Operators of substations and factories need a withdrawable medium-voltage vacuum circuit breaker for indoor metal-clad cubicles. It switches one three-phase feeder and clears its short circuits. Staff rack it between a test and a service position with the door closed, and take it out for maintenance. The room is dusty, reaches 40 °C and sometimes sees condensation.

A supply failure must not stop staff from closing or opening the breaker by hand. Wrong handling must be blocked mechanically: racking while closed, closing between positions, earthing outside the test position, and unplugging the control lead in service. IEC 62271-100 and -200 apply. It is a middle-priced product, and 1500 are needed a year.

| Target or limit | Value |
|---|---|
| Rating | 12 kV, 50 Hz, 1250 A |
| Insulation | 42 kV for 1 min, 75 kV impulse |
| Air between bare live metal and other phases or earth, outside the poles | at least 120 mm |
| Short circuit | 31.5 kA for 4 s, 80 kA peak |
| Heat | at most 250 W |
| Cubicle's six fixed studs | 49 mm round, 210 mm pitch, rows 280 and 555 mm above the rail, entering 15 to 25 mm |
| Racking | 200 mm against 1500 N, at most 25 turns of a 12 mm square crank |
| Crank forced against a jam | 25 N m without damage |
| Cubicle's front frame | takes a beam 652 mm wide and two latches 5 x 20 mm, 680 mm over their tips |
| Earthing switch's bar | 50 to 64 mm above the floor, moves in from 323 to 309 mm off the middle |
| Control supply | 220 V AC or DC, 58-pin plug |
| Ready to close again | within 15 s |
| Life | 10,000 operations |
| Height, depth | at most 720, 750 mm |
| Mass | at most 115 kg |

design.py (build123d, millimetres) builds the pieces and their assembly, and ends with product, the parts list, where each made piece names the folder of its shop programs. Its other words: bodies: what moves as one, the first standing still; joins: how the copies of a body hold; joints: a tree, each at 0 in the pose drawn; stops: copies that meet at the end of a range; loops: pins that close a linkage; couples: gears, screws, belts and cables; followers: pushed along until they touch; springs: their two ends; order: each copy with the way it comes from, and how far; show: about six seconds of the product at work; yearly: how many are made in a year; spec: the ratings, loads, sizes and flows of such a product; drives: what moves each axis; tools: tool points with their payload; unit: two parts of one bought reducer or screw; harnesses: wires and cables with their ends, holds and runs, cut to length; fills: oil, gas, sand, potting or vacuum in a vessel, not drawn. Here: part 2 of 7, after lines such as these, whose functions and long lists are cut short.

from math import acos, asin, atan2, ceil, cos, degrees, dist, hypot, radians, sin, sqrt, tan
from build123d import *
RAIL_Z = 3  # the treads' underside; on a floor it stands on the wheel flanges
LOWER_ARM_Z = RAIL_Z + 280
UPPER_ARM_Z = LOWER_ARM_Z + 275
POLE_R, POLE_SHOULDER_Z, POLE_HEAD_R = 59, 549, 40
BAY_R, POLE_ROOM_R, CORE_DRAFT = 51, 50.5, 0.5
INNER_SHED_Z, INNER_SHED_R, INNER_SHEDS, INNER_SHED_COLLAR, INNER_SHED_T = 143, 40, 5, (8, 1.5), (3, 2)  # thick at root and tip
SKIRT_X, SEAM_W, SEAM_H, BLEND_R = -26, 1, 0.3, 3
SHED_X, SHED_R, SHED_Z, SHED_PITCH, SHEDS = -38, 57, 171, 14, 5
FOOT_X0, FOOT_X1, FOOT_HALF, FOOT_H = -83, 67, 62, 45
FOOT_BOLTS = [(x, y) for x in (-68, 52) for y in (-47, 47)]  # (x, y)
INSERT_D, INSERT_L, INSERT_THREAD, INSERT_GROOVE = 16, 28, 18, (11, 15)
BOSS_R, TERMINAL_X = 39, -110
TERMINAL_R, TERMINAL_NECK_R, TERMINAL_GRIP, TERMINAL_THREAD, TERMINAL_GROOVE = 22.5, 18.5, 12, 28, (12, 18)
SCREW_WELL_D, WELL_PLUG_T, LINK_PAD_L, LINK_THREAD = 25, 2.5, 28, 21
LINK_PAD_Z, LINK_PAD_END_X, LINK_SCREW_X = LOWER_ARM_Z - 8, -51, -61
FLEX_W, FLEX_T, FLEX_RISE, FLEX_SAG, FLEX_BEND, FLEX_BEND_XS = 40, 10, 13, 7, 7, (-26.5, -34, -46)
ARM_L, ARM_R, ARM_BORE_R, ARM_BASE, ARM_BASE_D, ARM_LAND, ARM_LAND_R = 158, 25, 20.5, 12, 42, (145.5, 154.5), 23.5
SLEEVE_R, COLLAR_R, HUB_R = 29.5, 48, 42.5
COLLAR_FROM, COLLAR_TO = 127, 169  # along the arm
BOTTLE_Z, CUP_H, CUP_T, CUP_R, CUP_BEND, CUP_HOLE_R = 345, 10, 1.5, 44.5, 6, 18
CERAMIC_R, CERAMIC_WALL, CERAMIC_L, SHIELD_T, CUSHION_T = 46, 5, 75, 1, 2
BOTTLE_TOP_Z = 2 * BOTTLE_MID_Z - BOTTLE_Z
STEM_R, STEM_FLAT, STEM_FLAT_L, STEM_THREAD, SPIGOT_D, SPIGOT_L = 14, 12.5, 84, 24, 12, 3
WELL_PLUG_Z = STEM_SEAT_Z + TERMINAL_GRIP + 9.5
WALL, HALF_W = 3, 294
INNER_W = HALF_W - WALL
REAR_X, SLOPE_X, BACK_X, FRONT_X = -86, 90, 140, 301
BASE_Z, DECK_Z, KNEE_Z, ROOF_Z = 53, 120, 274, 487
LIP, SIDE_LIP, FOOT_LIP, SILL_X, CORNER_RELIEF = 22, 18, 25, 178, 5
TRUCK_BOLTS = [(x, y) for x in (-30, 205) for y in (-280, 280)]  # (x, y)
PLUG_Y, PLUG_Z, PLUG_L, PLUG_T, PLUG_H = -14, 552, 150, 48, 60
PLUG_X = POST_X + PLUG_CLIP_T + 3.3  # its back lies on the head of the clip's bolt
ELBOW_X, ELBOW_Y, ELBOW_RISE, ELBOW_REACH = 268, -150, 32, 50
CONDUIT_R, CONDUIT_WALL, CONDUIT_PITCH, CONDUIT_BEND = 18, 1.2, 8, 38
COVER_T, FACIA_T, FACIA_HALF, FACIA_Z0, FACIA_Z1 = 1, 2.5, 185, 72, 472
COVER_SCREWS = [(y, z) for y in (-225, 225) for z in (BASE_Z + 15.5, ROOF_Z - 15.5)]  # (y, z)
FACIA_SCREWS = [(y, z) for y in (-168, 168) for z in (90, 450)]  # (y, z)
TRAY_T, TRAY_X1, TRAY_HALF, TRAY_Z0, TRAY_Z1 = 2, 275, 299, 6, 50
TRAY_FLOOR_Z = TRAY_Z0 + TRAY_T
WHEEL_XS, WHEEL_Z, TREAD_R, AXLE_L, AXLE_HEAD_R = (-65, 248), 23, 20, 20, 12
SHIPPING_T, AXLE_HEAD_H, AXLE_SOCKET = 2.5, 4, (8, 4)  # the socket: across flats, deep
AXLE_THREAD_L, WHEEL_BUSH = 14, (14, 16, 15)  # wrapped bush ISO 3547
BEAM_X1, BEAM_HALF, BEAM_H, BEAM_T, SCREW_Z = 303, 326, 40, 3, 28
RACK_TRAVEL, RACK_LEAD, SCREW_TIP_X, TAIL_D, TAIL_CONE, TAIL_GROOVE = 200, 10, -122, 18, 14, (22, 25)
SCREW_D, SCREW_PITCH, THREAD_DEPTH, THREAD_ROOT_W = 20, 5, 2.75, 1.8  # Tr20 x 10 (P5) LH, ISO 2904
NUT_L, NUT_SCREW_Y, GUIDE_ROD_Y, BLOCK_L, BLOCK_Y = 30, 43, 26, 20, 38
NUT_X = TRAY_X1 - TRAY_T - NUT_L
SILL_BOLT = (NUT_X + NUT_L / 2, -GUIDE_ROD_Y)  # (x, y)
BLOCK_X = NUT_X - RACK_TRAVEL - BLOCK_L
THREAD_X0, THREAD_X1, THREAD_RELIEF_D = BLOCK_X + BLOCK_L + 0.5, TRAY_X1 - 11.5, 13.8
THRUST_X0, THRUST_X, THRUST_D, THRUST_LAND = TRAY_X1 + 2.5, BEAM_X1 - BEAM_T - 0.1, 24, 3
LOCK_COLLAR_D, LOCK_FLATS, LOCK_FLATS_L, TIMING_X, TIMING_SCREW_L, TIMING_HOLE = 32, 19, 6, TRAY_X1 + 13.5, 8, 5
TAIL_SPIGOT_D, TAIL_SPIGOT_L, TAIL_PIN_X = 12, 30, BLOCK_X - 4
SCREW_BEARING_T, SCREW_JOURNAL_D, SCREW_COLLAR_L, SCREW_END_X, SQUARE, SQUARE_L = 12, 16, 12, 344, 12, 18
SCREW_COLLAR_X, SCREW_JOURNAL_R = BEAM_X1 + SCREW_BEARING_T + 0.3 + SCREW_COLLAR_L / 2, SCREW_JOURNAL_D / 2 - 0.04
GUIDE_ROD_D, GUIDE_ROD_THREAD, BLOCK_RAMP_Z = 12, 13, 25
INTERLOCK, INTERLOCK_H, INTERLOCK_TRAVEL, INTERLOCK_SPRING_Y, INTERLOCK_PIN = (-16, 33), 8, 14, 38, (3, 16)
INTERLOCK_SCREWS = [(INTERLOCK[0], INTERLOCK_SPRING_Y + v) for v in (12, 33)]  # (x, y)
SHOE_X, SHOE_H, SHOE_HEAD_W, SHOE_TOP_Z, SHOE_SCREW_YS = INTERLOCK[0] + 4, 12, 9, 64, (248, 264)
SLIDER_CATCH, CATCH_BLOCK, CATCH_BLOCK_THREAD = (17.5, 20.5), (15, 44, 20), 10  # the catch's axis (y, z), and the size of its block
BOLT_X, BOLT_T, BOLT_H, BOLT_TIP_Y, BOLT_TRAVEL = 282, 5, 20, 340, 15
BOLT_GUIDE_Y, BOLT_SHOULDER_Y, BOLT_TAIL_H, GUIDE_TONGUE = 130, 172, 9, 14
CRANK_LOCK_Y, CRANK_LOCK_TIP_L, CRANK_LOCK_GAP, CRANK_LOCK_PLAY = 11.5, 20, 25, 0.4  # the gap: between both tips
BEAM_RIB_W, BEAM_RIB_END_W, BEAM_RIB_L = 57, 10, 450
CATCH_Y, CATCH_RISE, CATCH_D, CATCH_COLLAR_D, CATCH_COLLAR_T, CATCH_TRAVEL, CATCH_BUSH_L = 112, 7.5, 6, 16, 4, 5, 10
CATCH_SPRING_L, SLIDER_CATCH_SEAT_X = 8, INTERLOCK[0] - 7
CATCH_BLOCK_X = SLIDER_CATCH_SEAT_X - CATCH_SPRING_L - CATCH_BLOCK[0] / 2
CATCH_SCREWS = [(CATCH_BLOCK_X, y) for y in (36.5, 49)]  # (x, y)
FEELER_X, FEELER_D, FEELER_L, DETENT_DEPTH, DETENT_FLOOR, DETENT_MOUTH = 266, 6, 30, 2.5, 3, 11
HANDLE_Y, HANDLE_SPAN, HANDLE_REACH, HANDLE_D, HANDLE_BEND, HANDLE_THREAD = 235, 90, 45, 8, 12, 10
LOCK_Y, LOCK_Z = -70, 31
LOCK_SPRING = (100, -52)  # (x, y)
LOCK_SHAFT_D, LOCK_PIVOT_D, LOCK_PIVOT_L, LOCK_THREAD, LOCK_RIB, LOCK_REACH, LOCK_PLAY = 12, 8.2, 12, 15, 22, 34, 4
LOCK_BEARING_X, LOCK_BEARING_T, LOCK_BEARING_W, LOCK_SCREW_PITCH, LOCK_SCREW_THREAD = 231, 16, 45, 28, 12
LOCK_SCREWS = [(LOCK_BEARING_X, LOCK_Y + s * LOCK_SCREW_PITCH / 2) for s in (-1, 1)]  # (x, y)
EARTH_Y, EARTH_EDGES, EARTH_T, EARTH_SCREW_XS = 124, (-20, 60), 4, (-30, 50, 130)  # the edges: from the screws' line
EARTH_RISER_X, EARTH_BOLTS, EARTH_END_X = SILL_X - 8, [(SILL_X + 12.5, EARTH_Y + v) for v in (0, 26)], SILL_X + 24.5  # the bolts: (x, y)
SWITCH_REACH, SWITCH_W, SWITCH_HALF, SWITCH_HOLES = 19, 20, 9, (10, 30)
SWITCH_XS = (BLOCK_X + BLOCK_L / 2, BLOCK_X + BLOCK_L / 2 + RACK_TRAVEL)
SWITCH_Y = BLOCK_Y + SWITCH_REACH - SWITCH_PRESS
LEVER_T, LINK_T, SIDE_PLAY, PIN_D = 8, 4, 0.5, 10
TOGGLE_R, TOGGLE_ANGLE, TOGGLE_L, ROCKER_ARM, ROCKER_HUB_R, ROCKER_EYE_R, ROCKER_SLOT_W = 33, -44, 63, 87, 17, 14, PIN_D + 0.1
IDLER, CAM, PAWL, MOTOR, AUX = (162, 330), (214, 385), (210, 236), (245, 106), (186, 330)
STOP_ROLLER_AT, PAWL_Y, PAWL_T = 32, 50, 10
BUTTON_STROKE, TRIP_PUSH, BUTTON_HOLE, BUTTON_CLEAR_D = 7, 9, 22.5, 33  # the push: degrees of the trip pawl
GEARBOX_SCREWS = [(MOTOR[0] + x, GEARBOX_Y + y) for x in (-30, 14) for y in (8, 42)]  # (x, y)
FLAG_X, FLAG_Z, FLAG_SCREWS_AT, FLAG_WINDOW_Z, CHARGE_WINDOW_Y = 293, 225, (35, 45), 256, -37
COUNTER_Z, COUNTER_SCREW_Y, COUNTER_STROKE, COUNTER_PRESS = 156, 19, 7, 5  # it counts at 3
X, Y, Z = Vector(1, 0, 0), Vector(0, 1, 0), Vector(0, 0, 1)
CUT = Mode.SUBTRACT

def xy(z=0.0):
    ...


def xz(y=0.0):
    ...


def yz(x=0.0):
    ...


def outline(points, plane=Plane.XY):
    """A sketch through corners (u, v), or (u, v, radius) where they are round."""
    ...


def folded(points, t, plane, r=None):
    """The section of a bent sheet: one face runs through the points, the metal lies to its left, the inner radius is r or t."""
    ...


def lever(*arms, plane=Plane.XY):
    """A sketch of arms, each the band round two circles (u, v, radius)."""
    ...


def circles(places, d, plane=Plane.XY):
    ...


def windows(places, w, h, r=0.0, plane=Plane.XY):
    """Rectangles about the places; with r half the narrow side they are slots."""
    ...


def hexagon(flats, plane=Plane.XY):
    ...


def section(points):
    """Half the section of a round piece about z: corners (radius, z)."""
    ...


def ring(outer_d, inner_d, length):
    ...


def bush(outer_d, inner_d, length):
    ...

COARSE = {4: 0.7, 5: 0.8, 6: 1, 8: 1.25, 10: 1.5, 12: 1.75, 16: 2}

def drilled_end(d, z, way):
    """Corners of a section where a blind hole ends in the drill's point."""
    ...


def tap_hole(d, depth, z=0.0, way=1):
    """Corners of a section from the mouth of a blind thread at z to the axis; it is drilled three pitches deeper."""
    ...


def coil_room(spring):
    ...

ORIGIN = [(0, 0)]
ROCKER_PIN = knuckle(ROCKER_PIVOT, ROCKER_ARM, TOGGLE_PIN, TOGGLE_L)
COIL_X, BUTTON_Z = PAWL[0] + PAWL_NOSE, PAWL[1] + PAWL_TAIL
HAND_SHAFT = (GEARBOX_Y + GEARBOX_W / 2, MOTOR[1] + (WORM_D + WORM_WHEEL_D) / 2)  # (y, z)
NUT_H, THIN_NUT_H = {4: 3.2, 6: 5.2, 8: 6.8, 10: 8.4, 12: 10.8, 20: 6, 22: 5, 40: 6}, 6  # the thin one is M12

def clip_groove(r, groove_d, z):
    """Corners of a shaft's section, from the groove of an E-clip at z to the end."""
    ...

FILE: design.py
CONDUIT_WAY = [*((ELBOW_X, ELBOW_Y - ELBOW_REACH - v, ROOF_Z + ELBOW_RISE) for v in (2, 51)), (317, -305, 506), (355, -262, 481), (344, -170, 487),
               *((PLUG_X + PLUG_T / 2, PLUG_Y - v, PLUG_Z) for v in (66, 26))]


def make_conduit():
    """Corrugated conduit that loops forward from the elbow to the parked plug."""
    with BuildLine() as centre:
        FilletPolyline(*CONDUIT_WAY, radius=CONDUIT_BEND)
    way = centre.wire()
    ribs = round(way.length / CONDUIT_PITCH)

    def hoop(share, r):
        along = way.tangent_at(share)
        return Wire.make_circle(r, Plane(way.position_at(share), x_dir=along.cross(Z), z_dir=along))

    def skin(r):
        hoops = [hoop((k + s) / ribs, r - depth) for k in range(ribs) for s, depth in ((0, 0), (0.5, 0), (0.75, 2.2))] + [hoop(1, r)]
        ends = [hoops[0].translate(18 * Y), hoops[-1].translate(18 * Y)]  # straight, in the fittings
        row = [wire.edge() for wire in (ends[0], *hoops, ends[1])]
        return ends, [Face.make_surface_from_curves(a, b) for a, b in zip(row, row[1:])]

    (rims, outside), (mouths, inside) = skin(CONDUIT_R), skin(CONDUIT_R - CONDUIT_WALL)
    with BuildPart() as part:
        add(Solid(Shell([*outside, *inside, *(Face(rim, [mouth]) for rim, mouth in zip(rims, mouths))])), clean=False)
    return part.part


def front_openings(x):
    """Buttons, flags, counter, hand charging and screws, the same in cover and facia. Neither touches a button."""
    return [circles([(s * PAWL_Y, BUTTON_Z) for s in (-1, 1)], BUTTON_CLEAR_D, yz(x)), windows([(0, FLAG_WINDOW_Z), (CHARGE_WINDOW_Y, CAM[1])], 22, 11, 2, yz(x)),
            windows([(0, COUNTER_Z)], 26, 10, 2, yz(x)), circles([HAND_SHAFT], 20, yz(x)),
            circles([(s * COUNTER_SCREW_Y, COUNTER_Z) for s in (-1, 1)] + FACIA_SCREWS, 4.5, yz(x))]


def make_front_cover():
    """Its foot is bent out as a roof over the racking square."""
    foot_z, top_z = BASE_Z + 2 * COVER_T, ROOF_Z - 4
    with BuildPart() as part:
        extrude(windows([(0, (foot_z + top_z) / 2)], 2 * INNER_W, top_z - foot_z, 3, yz(FRONT_X)), COVER_T, dir=X)
        extrude(folded([(FRONT_X, foot_z + 1), (FRONT_X, BASE_Z), (332, BASE_Z)], COVER_T, xz()), 155, both=True)
        for sketch in front_openings(FRONT_X) + [circles(COVER_SCREWS, 5.5, yz(FRONT_X))]:
            extrude(sketch, COVER_T, dir=X, mode=CUT)
        # Openings behind the facia
        for places, w, h in (([(s * 118, 310) for s in (-1, 1)], 76, 290), ([(0, 435)], 130, 40), ([(0, 330)], 130, 76), ([(0, 205), (0, 108)], 130, 52)):
            extrude(windows(places, w, h, 10, yz(FRONT_X)), COVER_T, dir=X, mode=CUT)
    return part.part


def make_facia():
    """Moulded panel round the controls, with a rim and dividing beads"""
    middle, high, rim, bead_z = [(0, (FACIA_Z0 + FACIA_Z1) / 2)], FACIA_Z1 - FACIA_Z0, 9, 330
    flank = [(FACIA_T - 1, 2), (FACIA_T, 2), (FACIA_T, 0.75, 0.8), (FACIA_T + 2, 0.65, 0.4)]
    bead = flank + [(x, -v, *r) for x, v, *r in flank[::-1]]
    with BuildPart() as part:
        extrude(windows(middle, 2 * FACIA_HALF, high, 8, yz()), rim, taper=2)
        extrude(windows(middle, 2 * (FACIA_HALF - FACIA_T), high - 2 * FACIA_T, 8 - FACIA_T, yz(rim)), FACIA_T - rim, taper=2, mode=CUT)
        fillet(part.edges().filter_by_position(Axis.X, FACIA_T - 0.1, FACIA_T + 0.1) + part.edges().group_by(Axis.X)[-1], 0.8)
        for z in (bead_z, 425):
            extrude(outline([(x, z + v, *r) for x, v, *r in bead], xz()), FACIA_HALF - 1.5, both=True)
        for y in (-90, 90):
            extrude(outline([(x, y + v, *r) for x, v, *r in bead], xy(bead_z)), bead_z - FACIA_Z0 - 1.5, dir=-Z)
        for sketch in front_openings(0):
            extrude(sketch, FACIA_T, dir=X, mode=CUT)
    return part.part


def make_cable_mount():
    """Screw-on saddle for a cable tie"""
    with BuildPart() as part:
        extrude(windows(ORIGIN, 22, 16, 2), 14, dir=Z)
        extrude(circles(ORIGIN, 5), 8, dir=Z, mode=CUT)
        extrude(windows([(0, 10.5)], 6, 2.5, plane=yz()), 11, both=True, mode=CUT)
    return part.part


# ================================================================ Truck


def make_tray():
    lip_y, ends_half, bend = HALF_W - FOOT_LIP, TRAY_HALF - 2 * TRAY_T, 2 * TRAY_T
    across = [(-lip_y, TRAY_Z1), (-TRAY_HALF, TRAY_Z1), (-TRAY_HALF, TRAY_Z0), (TRAY_HALF, TRAY_Z0), (TRAY_HALF, TRAY_Z1), (lip_y, TRAY_Z1)]
    along = [(REAR_X, TRAY_Z1 - 3), (REAR_X, TRAY_Z0), (TRAY_X1, TRAY_Z0), (TRAY_X1, TRAY_Z1 - 2)]
    rear_holes = [(6, [(s * y, z) for s in (-1, 1) for y, z in ((197, 25), (177, 25), (160, 18), (140, 18))]), (5, [(50, 35), (-31, 35), (-31, 16)]),
                  (4, [(-238, 41)]), (19, [(0, SCREW_Z)]), (8.4, [(LOCK_Y, LOCK_Z)])]
    front_holes = [(22, [(0, SCREW_Z)]), (14, [(s * GUIDE_ROD_Y, SCREW_Z) for s in (-1, 1)]), (9, [(s * NUT_SCREW_Y, SCREW_Z) for s in (-1, 1)])]
    side_holes = [(10.2, [(x, WHEEL_Z) for x in WHEEL_XS]), (8, [(114, 24), (134, 24)]), (5, [(158 + 32 * k, 24) for k in range(3)] + [(x, TRAY_Z1 - 7) for x in (REAR_X + 5, TRAY_X1 - 5)])]
    floor_holes = [(20, TRUCK_BOLTS), (16, GEARBOX_SCREWS), (6.4, LOCK_SCREWS), (4.5, [(x, EARTH_Y) for x in EARTH_SCREW_XS]),
                   (4.5, [LOCK_SPRING, *INTERLOCK_SCREWS, *CATCH_SCREWS] + [(x, SWITCH_Y + v) for x in SWITCH_XS for v in SWITCH_HOLES])]
    with BuildPart() as part:
        extrude(folded(across, TRAY_T, yz(REAR_X + bend)), TRAY_X1 - REAR_X - 2 * bend, dir=X)
        extrude(folded(along, TRAY_T, xz()), ends_half, both=True)
        for d, places in rear_holes:
            extrude(circles(places, d, yz(REAR_X)), TRAY_T, dir=X, mode=CUT)
        extrude(windows([(s * y, z) for s in (-1, 1) for y, z in ((150, 27), (110, 33))], 10, 12, 5, yz(REAR_X)), TRAY_T, dir=X, mode=CUT)
        extrude(windows([(-57, TRAY_Z0)], 26, 14, plane=yz(REAR_X)), 14, dir=X, mode=CUT)
        for d, places in side_holes:
            extrude(circles(places, d, xz()), TRAY_HALF, both=True, mode=CUT)
        # Holes in front wall, far side and floor, and the floor's openings
        extrude(windows([(SHOE_X, INTERLOCK[1])], LINK_T + 1, SHOE_H + 1, plane=xz(TRAY_HALF)), TRAY_T, dir=-Y, mode=CUT)
        for d, places in front_holes:
            extrude(circles(places, d, yz(TRAY_X1)), TRAY_T, dir=-X, mode=CUT)
        for d, places in floor_holes:
            extrude(circles(places, d, xy(TRAY_Z0)), TRAY_T, dir=Z, mode=CUT)
        extrude(circles(TRUCK_BOLTS, 9, xy(TRAY_Z1)), TRAY_T, dir=-Z, mode=CUT)
        for y, wide in ((-176, 172), (-3, 66), (199, 130)):
            extrude(windows([(83, y)], 298, wide, 12, xy(TRAY_Z0)), TRAY_T, dir=Z, mode=CUT)
        near, far = EARTH_RISER_X - 2 * EARTH_T - 2, EARTH_END_X + 1
        extrude(windows([((near + far) / 2, EARTH_Y + sum(EARTH_EDGES) / 2)], far - near, EARTH_EDGES[1] - EARTH_EDGES[0] + 4, 3, xy(TRAY_Z0)), TRAY_T, dir=Z, mode=CUT)
    return part.part


def make_spacer_strip():
    with BuildPart() as part:
        extrude(windows([((REAR_X + TRAY_X1) / 2, 0)], TRAY_X1 - REAR_X - 8, 17, 2), BASE_Z - TRAY_Z1, dir=Z)
        with Locations([(x, 0) for x, y in TRUCK_BOLTS if y > 0]):
            Hole(4.5)
    return part.part


def make_wheel():
    wide, bore = AXLE_L - 0.6, WHEEL_BUSH[1] / 2
    with BuildPart() as part:
        revolve(section([(bore, 0), (12, 0), (12, 2), (WHEEL_Z, 2, 1), (WHEEL_Z, 5, 1), (TREAD_R, 6), (TREAD_R, wide - 1), (TREAD_R - 1, wide), (bore + 0.5, wide), (bore, wide - 1)]))
    return part.part


def make_wheel_bush():
    bore, across, length = WHEEL_BUSH
    return ring(across, bore, length)


AXLE_R, AXLE_BLANK_R = WHEEL_BUSH[0] / 2 - 0.05, (10 - 0.65 * COARSE[10]) / 2


def make_axle():
    """Cold headed; its M10 is rolled to one pitch short of the shoulder."""
    top, (flats, deep) = AXLE_L + AXLE_HEAD_H, AXLE_SOCKET
    with BuildPart() as part:
        revolve(section([(0, -AXLE_THREAD_L), (4, -AXLE_THREAD_L), (5, 1 - AXLE_THREAD_L), (5, -COARSE[10]), (AXLE_BLANK_R, -COARSE[10]), (AXLE_BLANK_R, 0, 0.4), (AXLE_R, 0, 0.2),
                         (AXLE_R, AXLE_L, 0.7), (AXLE_HEAD_R, AXLE_L, 0.2), (AXLE_HEAD_R, top, 0.8), (0, top)]))
        extrude(hexagon(flats, xy(top)), deep, dir=-Z, mode=CUT)
    return part.part


def make_shipping_angle():
    """Hangs on an axle's head, which is the origin, and is screwed to the pallet; the foot points along +z."""
    drop, half, reach, t = WHEEL_Z - RAIL_Z, 23, 29, SHIPPING_T
    with BuildPart() as part:
        extrude(folded([(2 * t + 1 - drop, t), (t - drop, t), (t - drop, reach)], t, yz()), half, both=True)
        extrude(outline([(-half, 2 * t + 1 - drop), (half, 2 * t + 1 - drop), (15, 19, 18), (-15, 19, 18)]), t, dir=Z)
        Hole(AXLE_HEAD_R + 0.1)
        extrude(circles([(-12, 19), (12, 19)], 6.6, xz(-drop)), t, dir=Y, mode=CUT)
    return part.part


def make_crossbeam():
    """A channel, open to the truck, with its ends bent in; the lead screw's axis is z = 0."""
    half, length, end_w = BEAM_H / 2, BEAM_HALF - 2 * BEAM_T, BEAM_X1 - TRAY_X1 - 2 * BEAM_T - 1
    legs = [(s * (HANDLE_Y + k * HANDLE_SPAN / 2 - BOLT_TRAVEL / 2), 0) for s in (-1, 1) for k in (-1, 1)]
    with BuildPart() as part:
        extrude(folded([(TRAY_X1, -half), (BEAM_X1, -half), (BEAM_X1, half), (TRAY_X1, half)], BEAM_T, xz()), length, both=True)
        extrude(folded([(TRAY_X1, -BEAM_HALF), (BEAM_X1, -BEAM_HALF), (BEAM_X1, BEAM_HALF), (TRAY_X1, BEAM_HALF)], BEAM_T, xy()), half - 2 * BEAM_T, both=True)
        for s in (-1, 1):
            extrude(windows([(TRAY_X1 + end_w / 2, 0)], end_w, BEAM_H - 1, 2, xz(s * BEAM_HALF)), BEAM_T, dir=-s * Y)
        extrude(windows([(BOLT_X + BOLT_T / 2, 0)], BOLT_T + 0.5, BOLT_H + 0.5, plane=xz()), BEAM_HALF, both=True, mode=CUT)
        extrude(circles([(TRAY_X1 + 4, 14)], 3, xz()), BEAM_HALF, both=True, mode=CUT)
        extrude(windows(legs, BOLT_TRAVEL + HANDLE_D, HANDLE_D + 1, HANDLE_D / 2, yz(BEAM_X1)), BEAM_T, dir=-X, mode=CUT)
        extrude(circles(ORIGIN, THRUST_D + 0.3, yz(BEAM_X1)), BEAM_T, dir=-X, mode=CUT)
        extrude(circles([(s * GUIDE_ROD_Y, 0) for s in (-1, 1)], 6.6, yz(BEAM_X1)), BEAM_T, dir=-X, mode=CUT)
        extrude(circles([(s * CATCH_Y, s * CATCH_RISE) for s in (-1, 1)], CATCH_D + 0.6, yz(BEAM_X1)), BEAM_T, dir=-X, mode=CUT)
        extrude(circles([(TIMING_X, 0)], TIMING_HOLE), half, dir=Z, mode=CUT)  # for the key of the lock collar's screws
    return part.part


def make_bolt_guide():
    """Bulkhead in the crossbeam; the crank lock passes beside its tongue"""
    half, web, tongue = BEAM_H / 2 - BEAM_T, BEAM_X1 - BEAM_T - BOLT_X, GUIDE_TONGUE / 2
    edge = [(web, half, BEAM_T + 1), (0.5, half), (0.5, tongue), (-5, tongue)]
    with BuildPart() as part:
        extrude(outline(edge + [(u, -v, *r) for u, v, *r in edge[::-1]]), WALL / 2, both=True)
        extrude(windows([(BOLT_T / 2, 0)], BOLT_T + 0.5, BOLT_TAIL_H + 0.5), WALL, both=True, mode=CUT)
    return part.part


def make_beam_rib():
    """Lies on each flange of the crossbeam: a crank that is forced with 25 N m gives 6.4 kN and 330 MPa. The collars are pinned and set through the holes"""
    edge = [(BEAM_RIB_W, GUIDE_ROD_Y, 40), (BEAM_RIB_END_W, BEAM_RIB_L / 2, 2), (0.5, BEAM_RIB_L / 2, 2)]
    with BuildPart() as part:
        extrude(outline(edge + [(u, -v, r) for u, v, r in edge[::-1]]), BEAM_T, dir=Z)
        with Locations((SCREW_COLLAR_X - TRAY_X1, 0)):
            Hole(3.25)
        with Locations((TIMING_X - TRAY_X1, 0)):
            Hole(TIMING_HOLE / 2)
    return part.part


def make_handle_bolt():
    """Locks the crossbeam in the cubicle; the handle's middle is the origin."""
    tip, shoulder, tail, half = BOLT_TIP_Y - HANDLE_Y, BOLT_SHOULDER_Y - HANDLE_Y, BOLT_GUIDE_Y - 10 - HANDLE_Y, BOLT_H / 2
    edge = [(tip, half, 3), (shoulder, half), (shoulder, BOLT_TAIL_H / 2, 0.4), (tail, BOLT_TAIL_H / 2)]
    with BuildPart() as part:
        extrude(outline(edge + [(u, -v, *r) for u, v, *r in edge[::-1]]), BOLT_T, dir=Z)
        with GridLocations(HANDLE_SPAN, 0, 2, 1):
            Hole(2.25)
    return part.part


def make_crank_lock():
    """Screwed to a handle bolt. Until that is out in the cubicle's slot, its tip lies between a flat of the lock collar and the beam's flange"""
    tip, near, far, end = CRANK_LOCK_Y - HANDLE_Y, -GUIDE_TONGUE / 2 - CRANK_LOCK_PLAY, BEAM_T - BEAM_H / 2 + CRANK_LOCK_PLAY, HANDLE_SPAN / 2 + 7
    step, jaw = tip + CRANK_LOCK_TIP_L, -CRANK_LOCK_GAP / 2
    with BuildPart() as part:
        extrude(outline([(tip, far, 1), (end, far, 2), (end, 7, 5), (end - 14, 7, 5), (end - 14, near, 3), (14 - end, near, 3), (14 - end, 7, 5), (-end, 7, 5), (-end, near, 3),
                         (step, near, 2), (step - 3, jaw, 2), (tip, jaw, 1)]), LINK_T, dir=-Z)
        with GridLocations(HANDLE_SPAN, 0, 2, 1):
            Hole(2.25)
    return part.part


CATCH_SEAT_X, CATCH_CLIP_X = BOLT_X + BOLT_T + CATCH_TRAVEL, BEAM_X1 + CATCH_BUSH_L + CATCH_TRAVEL
CATCH_SPRING = {"wire": 0.7, "outer": 9, "active_coils": 4, "free_length": 17, "fitted_length": CATCH_SPRING_L, "ends": "closed"}  # 10 N, 4 N out
SLIDER_CATCH_SEAT = BLOCK_X - SLIDER_CATCH_SEAT_X  # from its tip
SLIDER_CATCH_CLIP = SLIDER_CATCH_SEAT + CATCH_SPRING_L + CATCH_BLOCK[0] + CATCH_TRAVEL


def collared_pin(tip, seat, clip):
    r, collar = CATCH_D / 2 - 0.05, CATCH_COLLAR_D / 2
    with BuildPart() as part:
        revolve(section([(0, tip), (r, tip, 1), (r, seat - CATCH_COLLAR_T), (collar, seat - CATCH_COLLAR_T, 0.5), (collar, seat, 0.5), (r, seat)] + clip_groove(r, 5, clip)))
    return part.part


def make_catch_pin():
    """The tray holds it in; out of the test position its collar springs behind the handle bolt and bars it. z is the product's x"""
    return collared_pin(TRAY_X1, CATCH_SEAT_X, CATCH_CLIP_X)


def make_earthing_catch():
    """The slide block holds it in; everywhere but in the test position its collar stands before the interlock slider's leg, and bars earthing"""
    return collared_pin(0, SLIDER_CATCH_SEAT, SLIDER_CATCH_CLIP)


def make_catch_block():
    """Guides the earthing catch; its foot is z = 0"""
    (y, z), (length, wide, high) = SLIDER_CATCH, CATCH_BLOCK
    with BuildPart() as part:
        extrude(windows([(CATCH_BLOCK_X, TAIL_D / 2 + 2 + wide / 2)], length, wide), high, dir=Z)
        extrude(circles([(y, z - TRAY_FLOOR_Z)], CATCH_D, yz(CATCH_BLOCK_X)), length, both=True, mode=CUT)
        hole = revolve(section([(0, 0)] + tap_hole(4, CATCH_BLOCK_THREAD)), mode=Mode.PRIVATE)
        with Locations(CATCH_SCREWS):
            add(hole, mode=CUT)
    return part.part


def make_catch_bush():
    return bush(2 * CATCH_D, CATCH_D, CATCH_BUSH_L)


def make_catch_spring():
    return coil_room(CATCH_SPRING)


def make_handle():
    half = HANDLE_SPAN / 2
    with BuildPart() as part:
        with BuildLine(Plane.XZ) as way:
            FilletPolyline((-half, 0), (-half, HANDLE_REACH), (half, HANDLE_REACH), (half, 0), radius=HANDLE_BEND)
        sweep(circles([(-half, 0)], HANDLE_D), way.wire())
        hole = revolve(section([(0, 0)] + tap_hole(4, HANDLE_THREAD)), mode=Mode.PRIVATE)
        with GridLocations(HANDLE_SPAN, 0, 2, 1):
            add(hole, mode=CUT)
    return part.part


def thread_grooves(crest, way, z0, z1):
    """Both starts of the left-hand trapezoidal thread, cut from the radius crest inward (way -1) or outward; a groove crosses +x at z0."""
    root, mouth = crest + way * THREAD_DEPTH, crest - way * 0.5
    narrow, wide = THREAD_ROOT_W / 2, THREAD_ROOT_W / 2 + (THREAD_DEPTH + 0.5) * tan(radians(15))
    with BuildPart(mode=Mode.PRIVATE) as turn:
        with BuildLine() as way_round:
            Helix(RACK_LEAD, RACK_LEAD, crest, lefthand=True)
        sweep(section([(root, -narrow), (mouth, -wide), (mouth, wide), (root, narrow)]), way_round.wire(), is_frenet=True)
    return [Pos(0, 0, z0 + k * RACK_LEAD) * Rot(0, 0, start) * turn.part for k in range(ceil((z1 - z0) / RACK_LEAD)) for start in (0, 180)]


THREAD_END_X = THREAD_X1 + 3  # in the relief
THREAD_START_X = THREAD_END_X - RACK_LEAD * ceil((THREAD_END_X - THREAD_X0 + 2) / RACK_LEAD)
NUT_THREAD_Z = (THREAD_END_X - NUT_X) % SCREW_PITCH - 1.5 * SCREW_PITCH


def lead_screw_section():
    spigot, crest, journal, end = TAIL_SPIGOT_D / 2 - 0.025, SCREW_D / 2, SCREW_JOURNAL_R, THREAD_X0 - TAIL_SPIGOT_L
    relief, land = THREAD_RELIEF_D / 2, THRUST_X0 - THRUST_LAND
    return [(0, end), (spigot - 0.5, end), (spigot, end + 0.5), (spigot, THREAD_X0), (crest, THREAD_X0), (crest, THREAD_X1), (relief, THREAD_X1), (relief, land),
            (crest, land), (crest, THRUST_X0), (journal, THRUST_X0), (journal, SCREW_END_X - 1), (journal - 1, SCREW_END_X), (0, SCREW_END_X)]


def make_lead_screw():
    """Along z; the square takes the racking crank, and the land behind the journal bears on the lock collar"""
    grooves = thread_grooves(SCREW_D / 2, -1, THREAD_START_X, THREAD_END_X)
    with BuildPart() as part:
        revolve(section(lead_screw_section()))
        for plane in (xz(), yz()):
            extrude(windows([(-SQUARE, SCREW_END_X), (SQUARE, SCREW_END_X)], SQUARE, 2 * SQUARE_L, SQUARE / 2, plane), SCREW_D, both=True, mode=CUT)
        for x, d in ((SCREW_COLLAR_X, 5), (TAIL_PIN_X, 4)):
            extrude(circles([(0, x)], d, xz()), SCREW_D, both=True, mode=CUT)
        add(grooves, mode=CUT)
    return part.part


def lock_collar_section():
    bore, r, nose, length = SCREW_JOURNAL_D / 2, LOCK_COLLAR_D / 2, THRUST_D / 2, THRUST_X - THRUST_X0
    return [(bore, 0.5), (bore + 0.5, 0), (r, 0), (r, length - BEAM_T), (nose, length - BEAM_T), (nose, length - 0.5), (nose - 0.5, length), (bore, length)]


def make_lock_collar():
    """Takes the screw's thrust; the crank locks pass its flats within 15 degrees of level, or 0.4 of travel, either way. It is timed on each truck:
    on the test stop, with both handles drawn in, its two cup-point screws are set, and then hold 60 N m"""
    with BuildPart() as part:
        revolve(section(lock_collar_section()))
        extrude(windows([(s * LOCK_FLATS, 0) for s in (-1, 1)], LOCK_FLATS, 2 * LOCK_FLATS_L, plane=yz()), LOCK_COLLAR_D, both=True, mode=CUT)
        for plane, way in ((xz(), Y), (yz(), X)):
            extrude(circles([(0, TIMING_X - THRUST_X0)], 6, plane), LOCK_COLLAR_D, dir=way, mode=CUT)
    return part.part


def make_screw_tail():
    """The lead screw's pointed end, from its tip along z; it is pinned on once the screw is through its nut."""
    r, length, (near, far) = TAIL_D / 2, THREAD_X0 - SCREW_TIP_X, TAIL_GROOVE
    floor = length - TAIL_SPIGOT_L - 1
    socket = [(TAIL_SPIGOT_D / 2, length), (TAIL_SPIGOT_D / 2, floor), (TAIL_SPIGOT_D / 2 - 0.1, floor)] + drilled_end(TAIL_SPIGOT_D - 0.2, floor - 1, -1)
    with BuildPart() as part:
        revolve(section([(0, 0), (1.5, 0), (r, TAIL_CONE), (r, near), (r - 1.5, near), (r - 1.5, far), (r, far), (r, length - 2.5), (r - 2.5, length)] + socket))
        extrude(circles([(0, TAIL_PIN_X - SCREW_TIP_X)], 4, xz()), r, both=True, mode=CUT)
    return part.part


def make_screw_collar():
    with BuildPart() as part:
        Cylinder(13, SCREW_COLLAR_L)
        chamfer(part.edges().filter_by(GeomType.CIRCLE), 0.5)
        Hole(SCREW_JOURNAL_D / 2)
        extrude(circles(ORIGIN, 5, xz()), 13, both=True, mode=CUT)
    return part.part


def make_screw_bearing():
    with BuildPart() as part:
        extrude(lever(*[((0, 0, 17), (s * GUIDE_ROD_Y, 0, 9)) for s in (-1, 1)]), SCREW_BEARING_T, dir=Z)
        extrude(circles(ORIGIN, THRUST_D), BEAM_T, dir=-Z)
        Hole(SCREW_JOURNAL_D / 2)
        with GridLocations(2 * GUIDE_ROD_Y, 0, 2, 1):
            Hole(3.3)
    return part.part


def racking_nut_outline():
    """Two ears are bolted to the tray's wall and a horn to the sill; the boss guides the feeler."""
    hub, boss, horn, ears = (0, 0, 16), (GUIDE_ROD_Y, 9, 10), (-GUIDE_ROD_Y, 19, 10), [(s * NUT_SCREW_Y, 0, 8) for s in (-1, 1)]
    arms = lever(*[(hub, other) for other in (*ears, boss, horn)], (horn, ears[0]), (boss, ears[1]))
    with BuildSketch() as sketch:
        add(arms)
        split(bisect_by=xz(BASE_Z - SCREW_Z))
        fillet(sketch.vertices().sort_by_distance((3, hub[2]))[0], 10)
    return sketch.sketch


def make_racking_nut():
    bore = (SCREW_D - SCREW_PITCH) / 2
    grooves, rim = thread_grooves(bore, 1, NUT_THREAD_Z, NUT_L + 2), racking_nut_outline()
    with BuildPart() as part:
        extrude(rim, NUT_L, dir=Z)
        Hole(bore)
        with GridLocations(2 * GUIDE_ROD_Y, 0, 2, 1):
            Hole(GUIDE_ROD_D / 2 + 0.1)
        with GridLocations(2 * NUT_SCREW_Y, 0, 2, 1):
            Hole(4)
        extrude(circles([(GUIDE_ROD_Y, FEELER_X - NUT_X)], FEELER_D, xz()), 20, dir=Y, mode=CUT)
        extrude(circles([(SILL_BOLT[1], SILL_BOLT[0] - NUT_X)], 8, xz()), BASE_Z - SCREW_Z, dir=Y, mode=CUT)
        add(grooves, mode=CUT)
    return part.part


GUIDE_ROD_L = BEAM_X1 - BEAM_T - BLOCK_X - BLOCK_L
DETENTS = [FEELER_X - BLOCK_X - BLOCK_L - racked for racked in (RACK_TRAVEL, 0)]


def make_guide_rod():
    """The feeler drops into one groove in the service position, and into the other in the test position"""
    r = GUIDE_ROD_D / 2
    half = [(r, DETENT_MOUTH / 2), (r - DETENT_DEPTH, DETENT_FLOOR / 2)]
    grooves = [(u, z + s * v) for z in DETENTS for s in (-1, 1) for u, v in half[::-s]]
    with BuildPart() as part:
        revolve(section(tap_hole(6, GUIDE_ROD_THREAD)[::-1] + [(r - 0.5, 0), (r, 0.5), *grooves, (r, GUIDE_ROD_L - 0.5), (r - 0.5, GUIDE_ROD_L)] + tap_hole(6, GUIDE_ROD_THREAD, GUIDE_ROD_L, -1)))
    return part.part


def make_feeler():
    """Stands in the racking nut and rides on a guide rod"""
    r = FEELER_D / 2 - 0.04
    with BuildPart() as part:
        revolve(section([(0, 0), (r, 0, 2.5), (r, FEELER_L - 0.5), (r - 0.5, FEELER_L), (0, FEELER_L)]))
    return part.part


BLOCK_RAMP = [(0, BLOCK_Y - 4), (7, BLOCK_Y), (BLOCK_L - 7, BLOCK_Y), (BLOCK_L, BLOCK_Y - 4)]  # (x, y)


def slide_block_outline():
    floor, wing_y, top = TRAY_FLOOR_Z + 0.5 - SCREW_Z, LOCK_Y + LOCK_RIB + 2, 14
    return outline([(wing_y, floor, 1), (BLOCK_Y, floor), (BLOCK_Y, top, 2), (-30, top, 2), (-34, -0.5, 4.5), (wing_y, -0.5, 1)], yz())


def make_slide_block():
    """Travels with the screw: its ramp works the position switches, and its wing runs under the locking plate"""
    with BuildPart() as part:
        extrude(slide_block_outline(), BLOCK_L, dir=X)
        extrude(outline(BLOCK_RAMP + [(BLOCK_L, BLOCK_Y + 1), (0, BLOCK_Y + 1)], xy(BLOCK_RAMP_Z - SCREW_Z)), BLOCK_RAMP_Z, dir=-Z, mode=CUT)
        extrude(circles(ORIGIN, TAIL_D + 0.2, yz()), BLOCK_L, dir=X, mode=CUT)
        extrude(circles([(s * GUIDE_ROD_Y, 0) for s in (-1, 1)], 6.6, yz()), BLOCK_L, dir=X, mode=CUT)
    return part.part


BOLT_SPRING = {"wire": 1.2, "outer": 13.5, "active_coils": 10, "free_length": 54, "fitted_length": BOLT_SHOULDER_Y - BOLT_GUIDE_Y, "ends": "closed"}  # 14 N, 31 N pressed
PLATE_SPRING = {"wire": 1, "outer": 11, "active_coils": 5, "free_length": 27, "fitted_length": LOCK_Z - LINK_T / 2 - TRAY_FLOOR_Z, "ends": "closed"}  # 12 N
INTERLOCK_SEAT_Y = INTERLOCK_SPRING_Y + BOLT_SPRING["fitted_length"]
INTERLOCK_WALL_Y = INTERLOCK_SEAT_Y + INTERLOCK_PIN[0]
INTERLOCK_PIN_YS = [y + INTERLOCK_PIN[0] / 2 for y in (INTERLOCK_SEAT_Y, INTERLOCK_WALL_Y + TRAY_T + INTERLOCK_TRAVEL)]


def make_bolt_spring():
    return coil_room(BOLT_SPRING)


def make_lock_spring():
    return coil_room(PLATE_SPRING)


def make_interlock_slider():
    """The earthing switch can close only if its bar, along the cubicle's side, pushes this in by its shoe; the ramp then holds the locking plate down.
    It arches over the screw's tail, and one leg reaches down to the earthing catch. x is the product's y"""
    half, nose, end = INTERLOCK_H / 2, LOCK_Y + LOCK_RIB + 2, SHOE_SCREW_YS[1] + 7
    near, far, crown = -TAIL_D / 2 - 2, TAIL_D / 2 + 2 + INTERLOCK_TRAVEL, SCREW_Z + TAIL_D / 2 + 1.5 - INTERLOCK[1]
    toe = SLIDER_CATCH[1] + CATCH_D / 2 + 0.7 - INTERLOCK[1]
    with BuildPart() as part:
        extrude(outline([(nose, 1.2, 1), (nose + 9, -half, 2), (near, -half, 1), (near, crown, 3), (far, crown, 3), (far, toe, 0.5), (far + 7, toe, 2), (far + 7, -half, 1),
                         (end, -half, 2), (end, half, 2), (far + 7, half, 1), (far + 7, crown + 7, 5), (near - 7, crown + 7, 5), (near - 7, half, 2), (nose, half, 1)]), LINK_T / 2, both=True)
        with Locations([(y, 0) for y in INTERLOCK_PIN_YS]):
            Hole(INTERLOCK_PIN[0] / 2)
        with Locations([(y, 0) for y in SHOE_SCREW_YS]):
            Hole(2)
    return part.part

def make_interlock_shoe():
    """Screwed to the slider through the tray's side. Its head rises to the cubicle's bar, which runs the whole travel at z 50 to 64,
    over the wheels and under the shutter channel's horn. x is the product's y"""
    half, root, neck, top = SHOE_H / 2, SHOE_SCREW_YS[0] - 7, TRAY_HALF + INTERLOCK_TRAVEL + 1, SHOE_TOP_Z - INTERLOCK[1]
    with BuildPart() as part:
        extrude(outline([(root, -half, 3), (neck + SHOE_HEAD_W, -half, 5), (neck + SHOE_HEAD_W, top, 2), (neck, top, 2), (neck, half, 1), (root, half, 3)]), LINK_T / 2, both=True)
        with Locations([(y, 0) for y in SHOE_SCREW_YS]):
            Hole(2.25)
    return part.part


def make_interlock_guide():
    (x, z), near, far, wide = INTERLOCK, INTERLOCK_SPRING_Y - TRAY_T, INTERLOCK_WALL_Y + TRAY_T, 20
    with BuildPart() as part:
        extrude(folded([(near, z + 9), (near, TRAY_FLOOR_Z), (far, TRAY_FLOOR_Z), (far, z + 9)], TRAY_T, yz(x)), wide / 2, both=True)
        extrude(windows([INTERLOCK], LINK_T + 0.5, INTERLOCK_H + 0.5, plane=xz(near)), far - near, dir=Y, mode=CUT)
        extrude(circles(INTERLOCK_SCREWS, 4.5, xy(TRAY_FLOOR_Z)), TRAY_T, dir=Z, mode=CUT)
    return part.part


LOCK_X0, LOCK_X1 = REAR_X + TRAY_T + NUT_H[8] + 1.5, LOCK_BEARING_X + LOCK_BEARING_T / 2 + 0.3
LOCK_FINGER_X = ROCKER_PIN[0] + 2


def make_lock_shaft():
    length, r = LOCK_X1 - LOCK_X0, LOCK_SHAFT_D / 2
    with BuildPart() as part:
        revolve(section(drilled_end(LOCK_PIVOT_D, LOCK_PIVOT_L, 1)[::-1] + [(LOCK_PIVOT_D / 2, 0), (r - 0.5, 0), (r, 0.5), (r, length - 0.5), (r - 0.5, length)] + tap_hole(8, LOCK_THREAD, length, -1)))
    return part.part


def make_lock_bearing():
    """Stands between tray and sill, and takes the 6.4 kN of a crank that is forced against the lock. The shaft's axis is x"""
    floor, high = TRAY_FLOOR_Z - LOCK_Z, BASE_Z - TRAY_FLOOR_Z
    with BuildPart() as part:
        extrude(windows(ORIGIN, LOCK_BEARING_T, LOCK_BEARING_W, plane=xy(floor)), high, dir=Z)
        extrude(circles(ORIGIN, LOCK_SHAFT_D + 0.2, yz()), LOCK_BEARING_T, both=True, mode=CUT)
        for z, way in ((floor, 1), (floor + high, -1)):
            hole = revolve(section([(0, z)] + tap_hole(6, LOCK_SCREW_THREAD, z, way)), mode=Mode.PRIVATE)
            with GridLocations(0, LOCK_SCREW_PITCH, 1, 2):
                add(hole, mode=CUT)
    return part.part


def make_locking_plate():
    """Its blade drops into the slide block's way between the two places; its rib stiffens the shaft, and abuts the bearing"""
    x0, x1, root = BLOCK_X + BLOCK_L + LOCK_PLAY, BLOCK_X + RACK_TRAVEL - LOCK_PLAY, LOCK_SHAFT_D / 2
    tail, head = INTERLOCK[0] - 12, LOCK_BEARING_X - LOCK_BEARING_T / 2 - 0.3
    with BuildPart() as part:
        extrude(outline([(tail, root), (head, root), (head, LOCK_RIB, 1), (x1, LOCK_RIB, 1), (x1, LOCK_REACH, 1), (x0, LOCK_REACH, 1), (x0, LOCK_RIB, 2), (tail, LOCK_RIB, 5)]), LINK_T / 2, both=True)
        extrude(windows([(LOCK_FINGER_X, root)], LINK_T + 0.4, 8.4), LINK_T, both=True, mode=CUT)
    return part.part


def make_lock_finger():
    """Reaches up under the middle rocker"""
    top = ROCKER_PIN[1] - ROCKER_EYE_R - 0.3 - LOCK_Z
    with BuildPart() as part:
        extrude(outline([(-10, -10, 9), (10, -10, 9), (10, 18, 6), (12 - LOCK_Y, top - 10, 3), (12 - LOCK_Y, top, 3), (-14 - LOCK_Y, top, 10), (-10, 28, 12)]), LINK_T / 2, both=True)
        Hole(LOCK_SHAFT_D / 2 + 0.05)
    return part.part


def make_earth_strip():
    """Wipes the cubicle's earth contact; its end rises through the tray, and is bolted under the housing's sill. 27 kA for four seconds are 84 A/mm2.
    The screws' line is y = 0"""
    x0, (near, far), sole = EARTH_SCREW_XS[0] - 35, EARTH_EDGES, TRAY_Z0 - EARTH_T
    plan = [(x0, near + 12, 2), (x0 + 18, near, 5), (EARTH_END_X, near, 2), (EARTH_END_X, far, 2), (x0 + 18, far, 5), (x0, far - 12, 2)]
    with BuildPart() as part:
        extrude(folded([(x0, sole), (EARTH_RISER_X, sole), (EARTH_RISER_X, BASE_Z - EARTH_T), (EARTH_END_X, BASE_Z - EARTH_T)], EARTH_T, xz()), far, both=True)
        extrude(outline(plan), BASE_Z, dir=Z, mode=Mode.INTERSECT)
        extrude(circles([(x, y - EARTH_Y) for x, y in EARTH_BOLTS], 11, xy(BASE_Z)), EARTH_T, dir=-Z, mode=CUT)
        with Locations([at(x, 0, sole, -Z) for x in EARTH_SCREW_XS]):
            CounterSinkHole(2.25, 4.48, counter_sink_angle=90)
    return part.part


# ================================================================ Poles and arms


def terminal_face():
    """A terminal's section, along z from the arm's face to the groove that anchors it in the resin."""
    near, far = TERMINAL_GROOVE
    return [(0, 0), (TERMINAL_R - 0.5, 0), (TERMINAL_R, 0.5), (TERMINAL_R, near), (TERMINAL_R - 2, near), (TERMINAL_R - 2, far), (TERMINAL_R, far)]


def upper_terminal_section():
    end = 22 - TERMINAL_X
    return terminal_face() + [(TERMINAL_R, 26, 4), (TERMINAL_NECK_R, 32, 4), (TERMINAL_NECK_R, end, 6), (0, end)]


def lower_terminal_section():
    end = LINK_PAD_END_X - TERMINAL_X
    return terminal_face() + [(TERMINAL_R, end), (0, end)]


def lower_terminal_body():
    with BuildPart(mode=Mode.PRIVATE) as part:
        revolve(section(lower_terminal_section()))
        extrude(windows([(0, LINK_PAD_Z - LOWER_ARM_Z - TERMINAL_R / 2)], 2 * TERMINAL_R, TERMINAL_R, plane=xy(LINK_PAD_END_X - TERMINAL_X)), LINK_PAD_L, dir=-Z, mode=CUT)
    return part.part


def insert_section():
    r, (near, far) = INSERT_D / 2, INSERT_GROOVE
    return [(0, 0), (r, 0), (r, near), (r - 1, near), (r - 1, far), (r, far), (r, INSERT_L - 1.5), (r - 1.5, INSERT_L), (0, INSERT_L)]


def make_pole_body():
    """Epoxy, cast round interrupter, terminals and foot inserts; the mould parts at x = 0, and the core draws downward."""
    foot_top, boss_x, cushion_r = DECK_Z + FOOT_H, TERMINAL_X + 1, CERAMIC_R + CUSHION_T + 0.03
    skirt_r, room_top = POLE_R - 0.5, BOTTLE_Z - 12
    with BuildPart(mode=Mode.PRIVATE) as upper:
        revolve(section(upper_terminal_section()))
        extrude(circles([(0, -TERMINAL_X)], SCREW_WELL_D, xz(WELL_PLUG_Z + WELL_PLUG_T - UPPER_ARM_Z)), TERMINAL_R, dir=Y, mode=CUT)
    lower = lower_terminal_body()
    with BuildPart() as part:
        # Column, with the elbow of the upper terminal and the boss of the lower one
        revolve(section([(0, foot_top), (POLE_R, foot_top), (POLE_R, POLE_SHOULDER_Z, 7), (0, POLE_SHOULDER_Z)]))
        head = [(boss_x, 0), (POLE_HEAD_R, 0), (POLE_HEAD_R, POLE_HEAD_R + 1, POLE_HEAD_R - 1), (boss_x + 20, BOSS_R), (boss_x, BOSS_R, 2)]
        revolve(outline(head, xy(UPPER_ARM_Z)), Axis((0, 0, UPPER_ARM_Z), X))
        fillet([e for e in part.edges(Select.NEW) if e.geom_type == GeomType.BSPLINE], 4)
        extrude(circles([(0, LOWER_ARM_Z)], 2 * BOSS_R, yz()), -boss_x, dir=-X)
        fillet([e for e in part.edges().filter_by(GeomType.BSPLINE) if e.center().Z < BOTTLE_Z], 5)
        # The seam that the mould leaves over the head and down each side
        seam_r = BOSS_R + (POLE_HEAD_R + 1 - BOSS_R) * (boss_x + 20) / (boss_x + 20 - POLE_HEAD_R)
        revolve(outline([(-SEAM_W / 2, seam_r - 0.1), (0, seam_r + SEAM_H), (SEAM_W / 2, seam_r - 0.1)], xy(UPPER_ARM_Z)), Axis((0, 0, UPPER_ARM_Z), X))
        for s in (-1, 1):
            extrude(outline([(-SEAM_W / 2, s * (POLE_R - 0.1)), (0, s * (POLE_R + SEAM_H)), (SEAM_W / 2, s * (POLE_R - 0.1))], xy(foot_top)), POLE_SHOULDER_Z - 8 - foot_top, dir=Z)
        # Skirt, blended into the boss, and its sheds
        with BuildPart() as skirt:
            extrude(windows([(SKIRT_X / 2, 0)], 2 * skirt_r - SKIRT_X, 2 * skirt_r, skirt_r, xy(foot_top)), LOWER_ARM_Z + 1 - foot_top, taper=0.2)
            fillet(skirt.edges().group_by(Axis.Z)[-1], 8)
            extrude(circles([(0, LOWER_ARM_Z)], 2 * BOSS_R, yz()), -boss_x, dir=-X)
            fillet([e for e in skirt.edges(Select.NEW) if e.center().X < -1], BLEND_R)
        shed = revolve(section([(0, -3.5), (SHED_R - 16, -3.5), (SHED_R, -1.6, 1.7), (SHED_R, 1.6, 1.7), (SHED_R - 16, 3.5), (0, 3.5)]), mode=Mode.PRIVATE)
        with Locations([(SHED_X, 0, SHED_Z + k * SHED_PITCH) for k in range(SHEDS)]):
            add(shed)
        # Foot, blended into the skirt, with two ribs, a gusset and an air notch
        with BuildPart() as foot:
            sole = windows([((FOOT_X0 + FOOT_X1) / 2, 0)], FOOT_X1 - FOOT_X0, 2 * FOOT_HALF, 8, xy(DECK_Z))
            extrude(sole, FOOT_H, dir=Z)
            fillet(foot.edges().group_by(Axis.Z)[-1], 2.5)
            y, z = skirt_r - 0.2, foot_top - 0.1
            blend = [(y - 1, z - BLEND_R), (y + BLEND_R, z - BLEND_R), (y + BLEND_R, z), (y, z, BLEND_R), (y, z + BLEND_R), (y - 1, z + BLEND_R)]
            sweep(outline(blend, yz()), windows([(SKIRT_X / 2, 0)], 2 * y - SKIRT_X, 2 * y, y, xy(z)).wire())
            extrude(sole, 2 * FOOT_H, dir=Z, mode=Mode.INTERSECT)
        for z in (SHED_Z - SHED_PITCH, SHED_Z - 2 * SHED_PITCH - 2):
            with BuildPart() as rib:
                extrude(windows([(SHED_X - SHED_R + 11, 0)], 22, 2 * FOOT_HALF - 4, 10, xy(z)), 2, both=True)
                fillet(rib.edges().filter_by(Plane.XY), 1.7)
        extrude(outline([(POLE_R - 4, foot_top), (FOOT_X1 - 3, foot_top), (POLE_R - 4, foot_top + 22)], xz()), 10, both=True)
        extrude(windows([(0, DECK_Z)], 68, 10, 2, yz(FOOT_X0)), 30, dir=X, mode=CUT)
        # Room for rod, link and the embedded parts
        revolve(section([(0, DECK_Z), (POLE_ROOM_R, DECK_Z), (POLE_ROOM_R - (room_top - DECK_Z) * tan(radians(CORE_DRAFT)), room_top, 6), (37, BOTTLE_Z - 4, 2), (36.5, BOTTLE_Z),
                         (CUP_R, BOTTLE_Z, CUP_BEND), (CUP_R, BOTTLE_Z + CUP_H), (cushion_r, BOTTLE_Z + CUP_H), (cushion_r, BOTTLE_TOP_Z - CUP_H), (CUP_R, BOTTLE_TOP_Z - CUP_H),
                         (CUP_R, BOTTLE_TOP_Z, CUP_BEND), (STEM_R, BOTTLE_TOP_Z), (STEM_R, UPPER_ARM_Z), (0, UPPER_ARM_Z)]), mode=CUT)
        extrude(windows([(SKIRT_X / 2, 0)], 2 * BAY_R - SKIRT_X, 2 * BAY_R, BAY_R, xy(DECK_Z)), LINK_PAD_Z - DECK_Z, taper=CORE_DRAFT, mode=CUT)
        extrude(windows([(LINK_PAD_END_X / 2, 0)], -LINK_PAD_END_X, FLEX_W + 8, plane=xy(LINK_PAD_Z)), 40, dir=Z, mode=CUT)
        for terminal, z in ((upper.part, UPPER_ARM_Z), (lower, LOWER_ARM_Z)):
            with Locations(at(TERMINAL_X, 0, z, X)):
                add(terminal, mode=CUT)
        seat = revolve(section(insert_section()), mode=Mode.PRIVATE)
        with Locations([(x, y, DECK_Z) for x, y in FOOT_BOLTS]):
            add(seat, mode=CUT)
    return part.part


def make_inner_shed():
    """A ring that is sprung into the pole's drafted bay and bonded all round to its primed wall, as the core could not draw ribs there.
    Five of them bring the creepage from the lower terminal to the deck to 250, or 20 a kV"""
    wall = BAY_R - (INNER_SHED_Z - DECK_Z) * tan(radians(CORE_DRAFT))
    (collar_h, collar_t), (root, tip) = INNER_SHED_COLLAR, INNER_SHED_T
    upper = [(INNER_SHED_R, tip / 2, tip / 2), (wall - collar_t, root / 2), (wall - collar_t, collar_h / 2), (wall, collar_h / 2)]
    with BuildPart() as part:
        way_round = windows([(SKIRT_X / 2, 0)], 2 * wall - SKIRT_X, 2 * wall, wall).wire()
        sweep(outline([(r, -z, *more) for r, z, *more in upper[::-1]] + upper, yz()), way_round)
    return part.part


def make_arm():
    """Along z from the terminal; the fingers sit in a groove behind a bead"""
    near, far = ARM_LAND
    with BuildPart() as part:
        revolve(section([(ARM_BASE_D / 2, 0), (ARM_R - 1, 0), (ARM_R, 1), (ARM_R, near), (ARM_LAND_R, near + 1.5), (ARM_LAND_R, far - 1.5), (ARM_R, far), (ARM_R, ARM_L - 2),
                         (ARM_R - 2, ARM_L), (ARM_BORE_R, ARM_L), (ARM_BORE_R, ARM_BASE), (ARM_BASE_D / 2, ARM_BASE)]))
    return part.part


def make_arm_base():
    """Silver-brazed into the arm; the bolt presses it on the terminal"""
    with BuildPart() as part:
        extrude(circles(ORIGIN, ARM_BASE_D - 0.1), ARM_BASE, dir=Z)
        chamfer(part.edges().sort_by(Axis.Z)[-1], 0.3)
        Hole(8.5)
    return part.part


def make_arm_sleeve():
    """Its hub laps the pole's boss, its collar shrouds the tulip."""
    bore, lap = 0.975 * ARM_R, 0.975 * BOSS_R  # stretched on
    with BuildPart() as part:
        revolve(section([(lap, -20, 1), (HUB_R, -20, 1), (HUB_R, 6, 4), (SLEEVE_R, 6, 2), (SLEEVE_R, COLLAR_FROM, 2), (COLLAR_R, COLLAR_FROM, 5), (COLLAR_R, COLLAR_TO, 1),
                         (COLLAR_R - 2.5, COLLAR_TO, 1), (COLLAR_R - 3, COLLAR_FROM + 4, 2), (bore, COLLAR_FROM + 4, 2), (bore, 1, 1), (lap, 1, 1)]))
        grooves = [(HUB_R, -11 + 4 * k) for k in range(3)] + [(SLEEVE_R, z + 4 * k) for z in (11, COLLAR_FROM - 17) for k in range(4)]
        for r, z in grooves:
            revolve(section([(r, z - 0.8), (r - 0.6, z), (r, z + 0.8)]), mode=CUT)
    return part.part
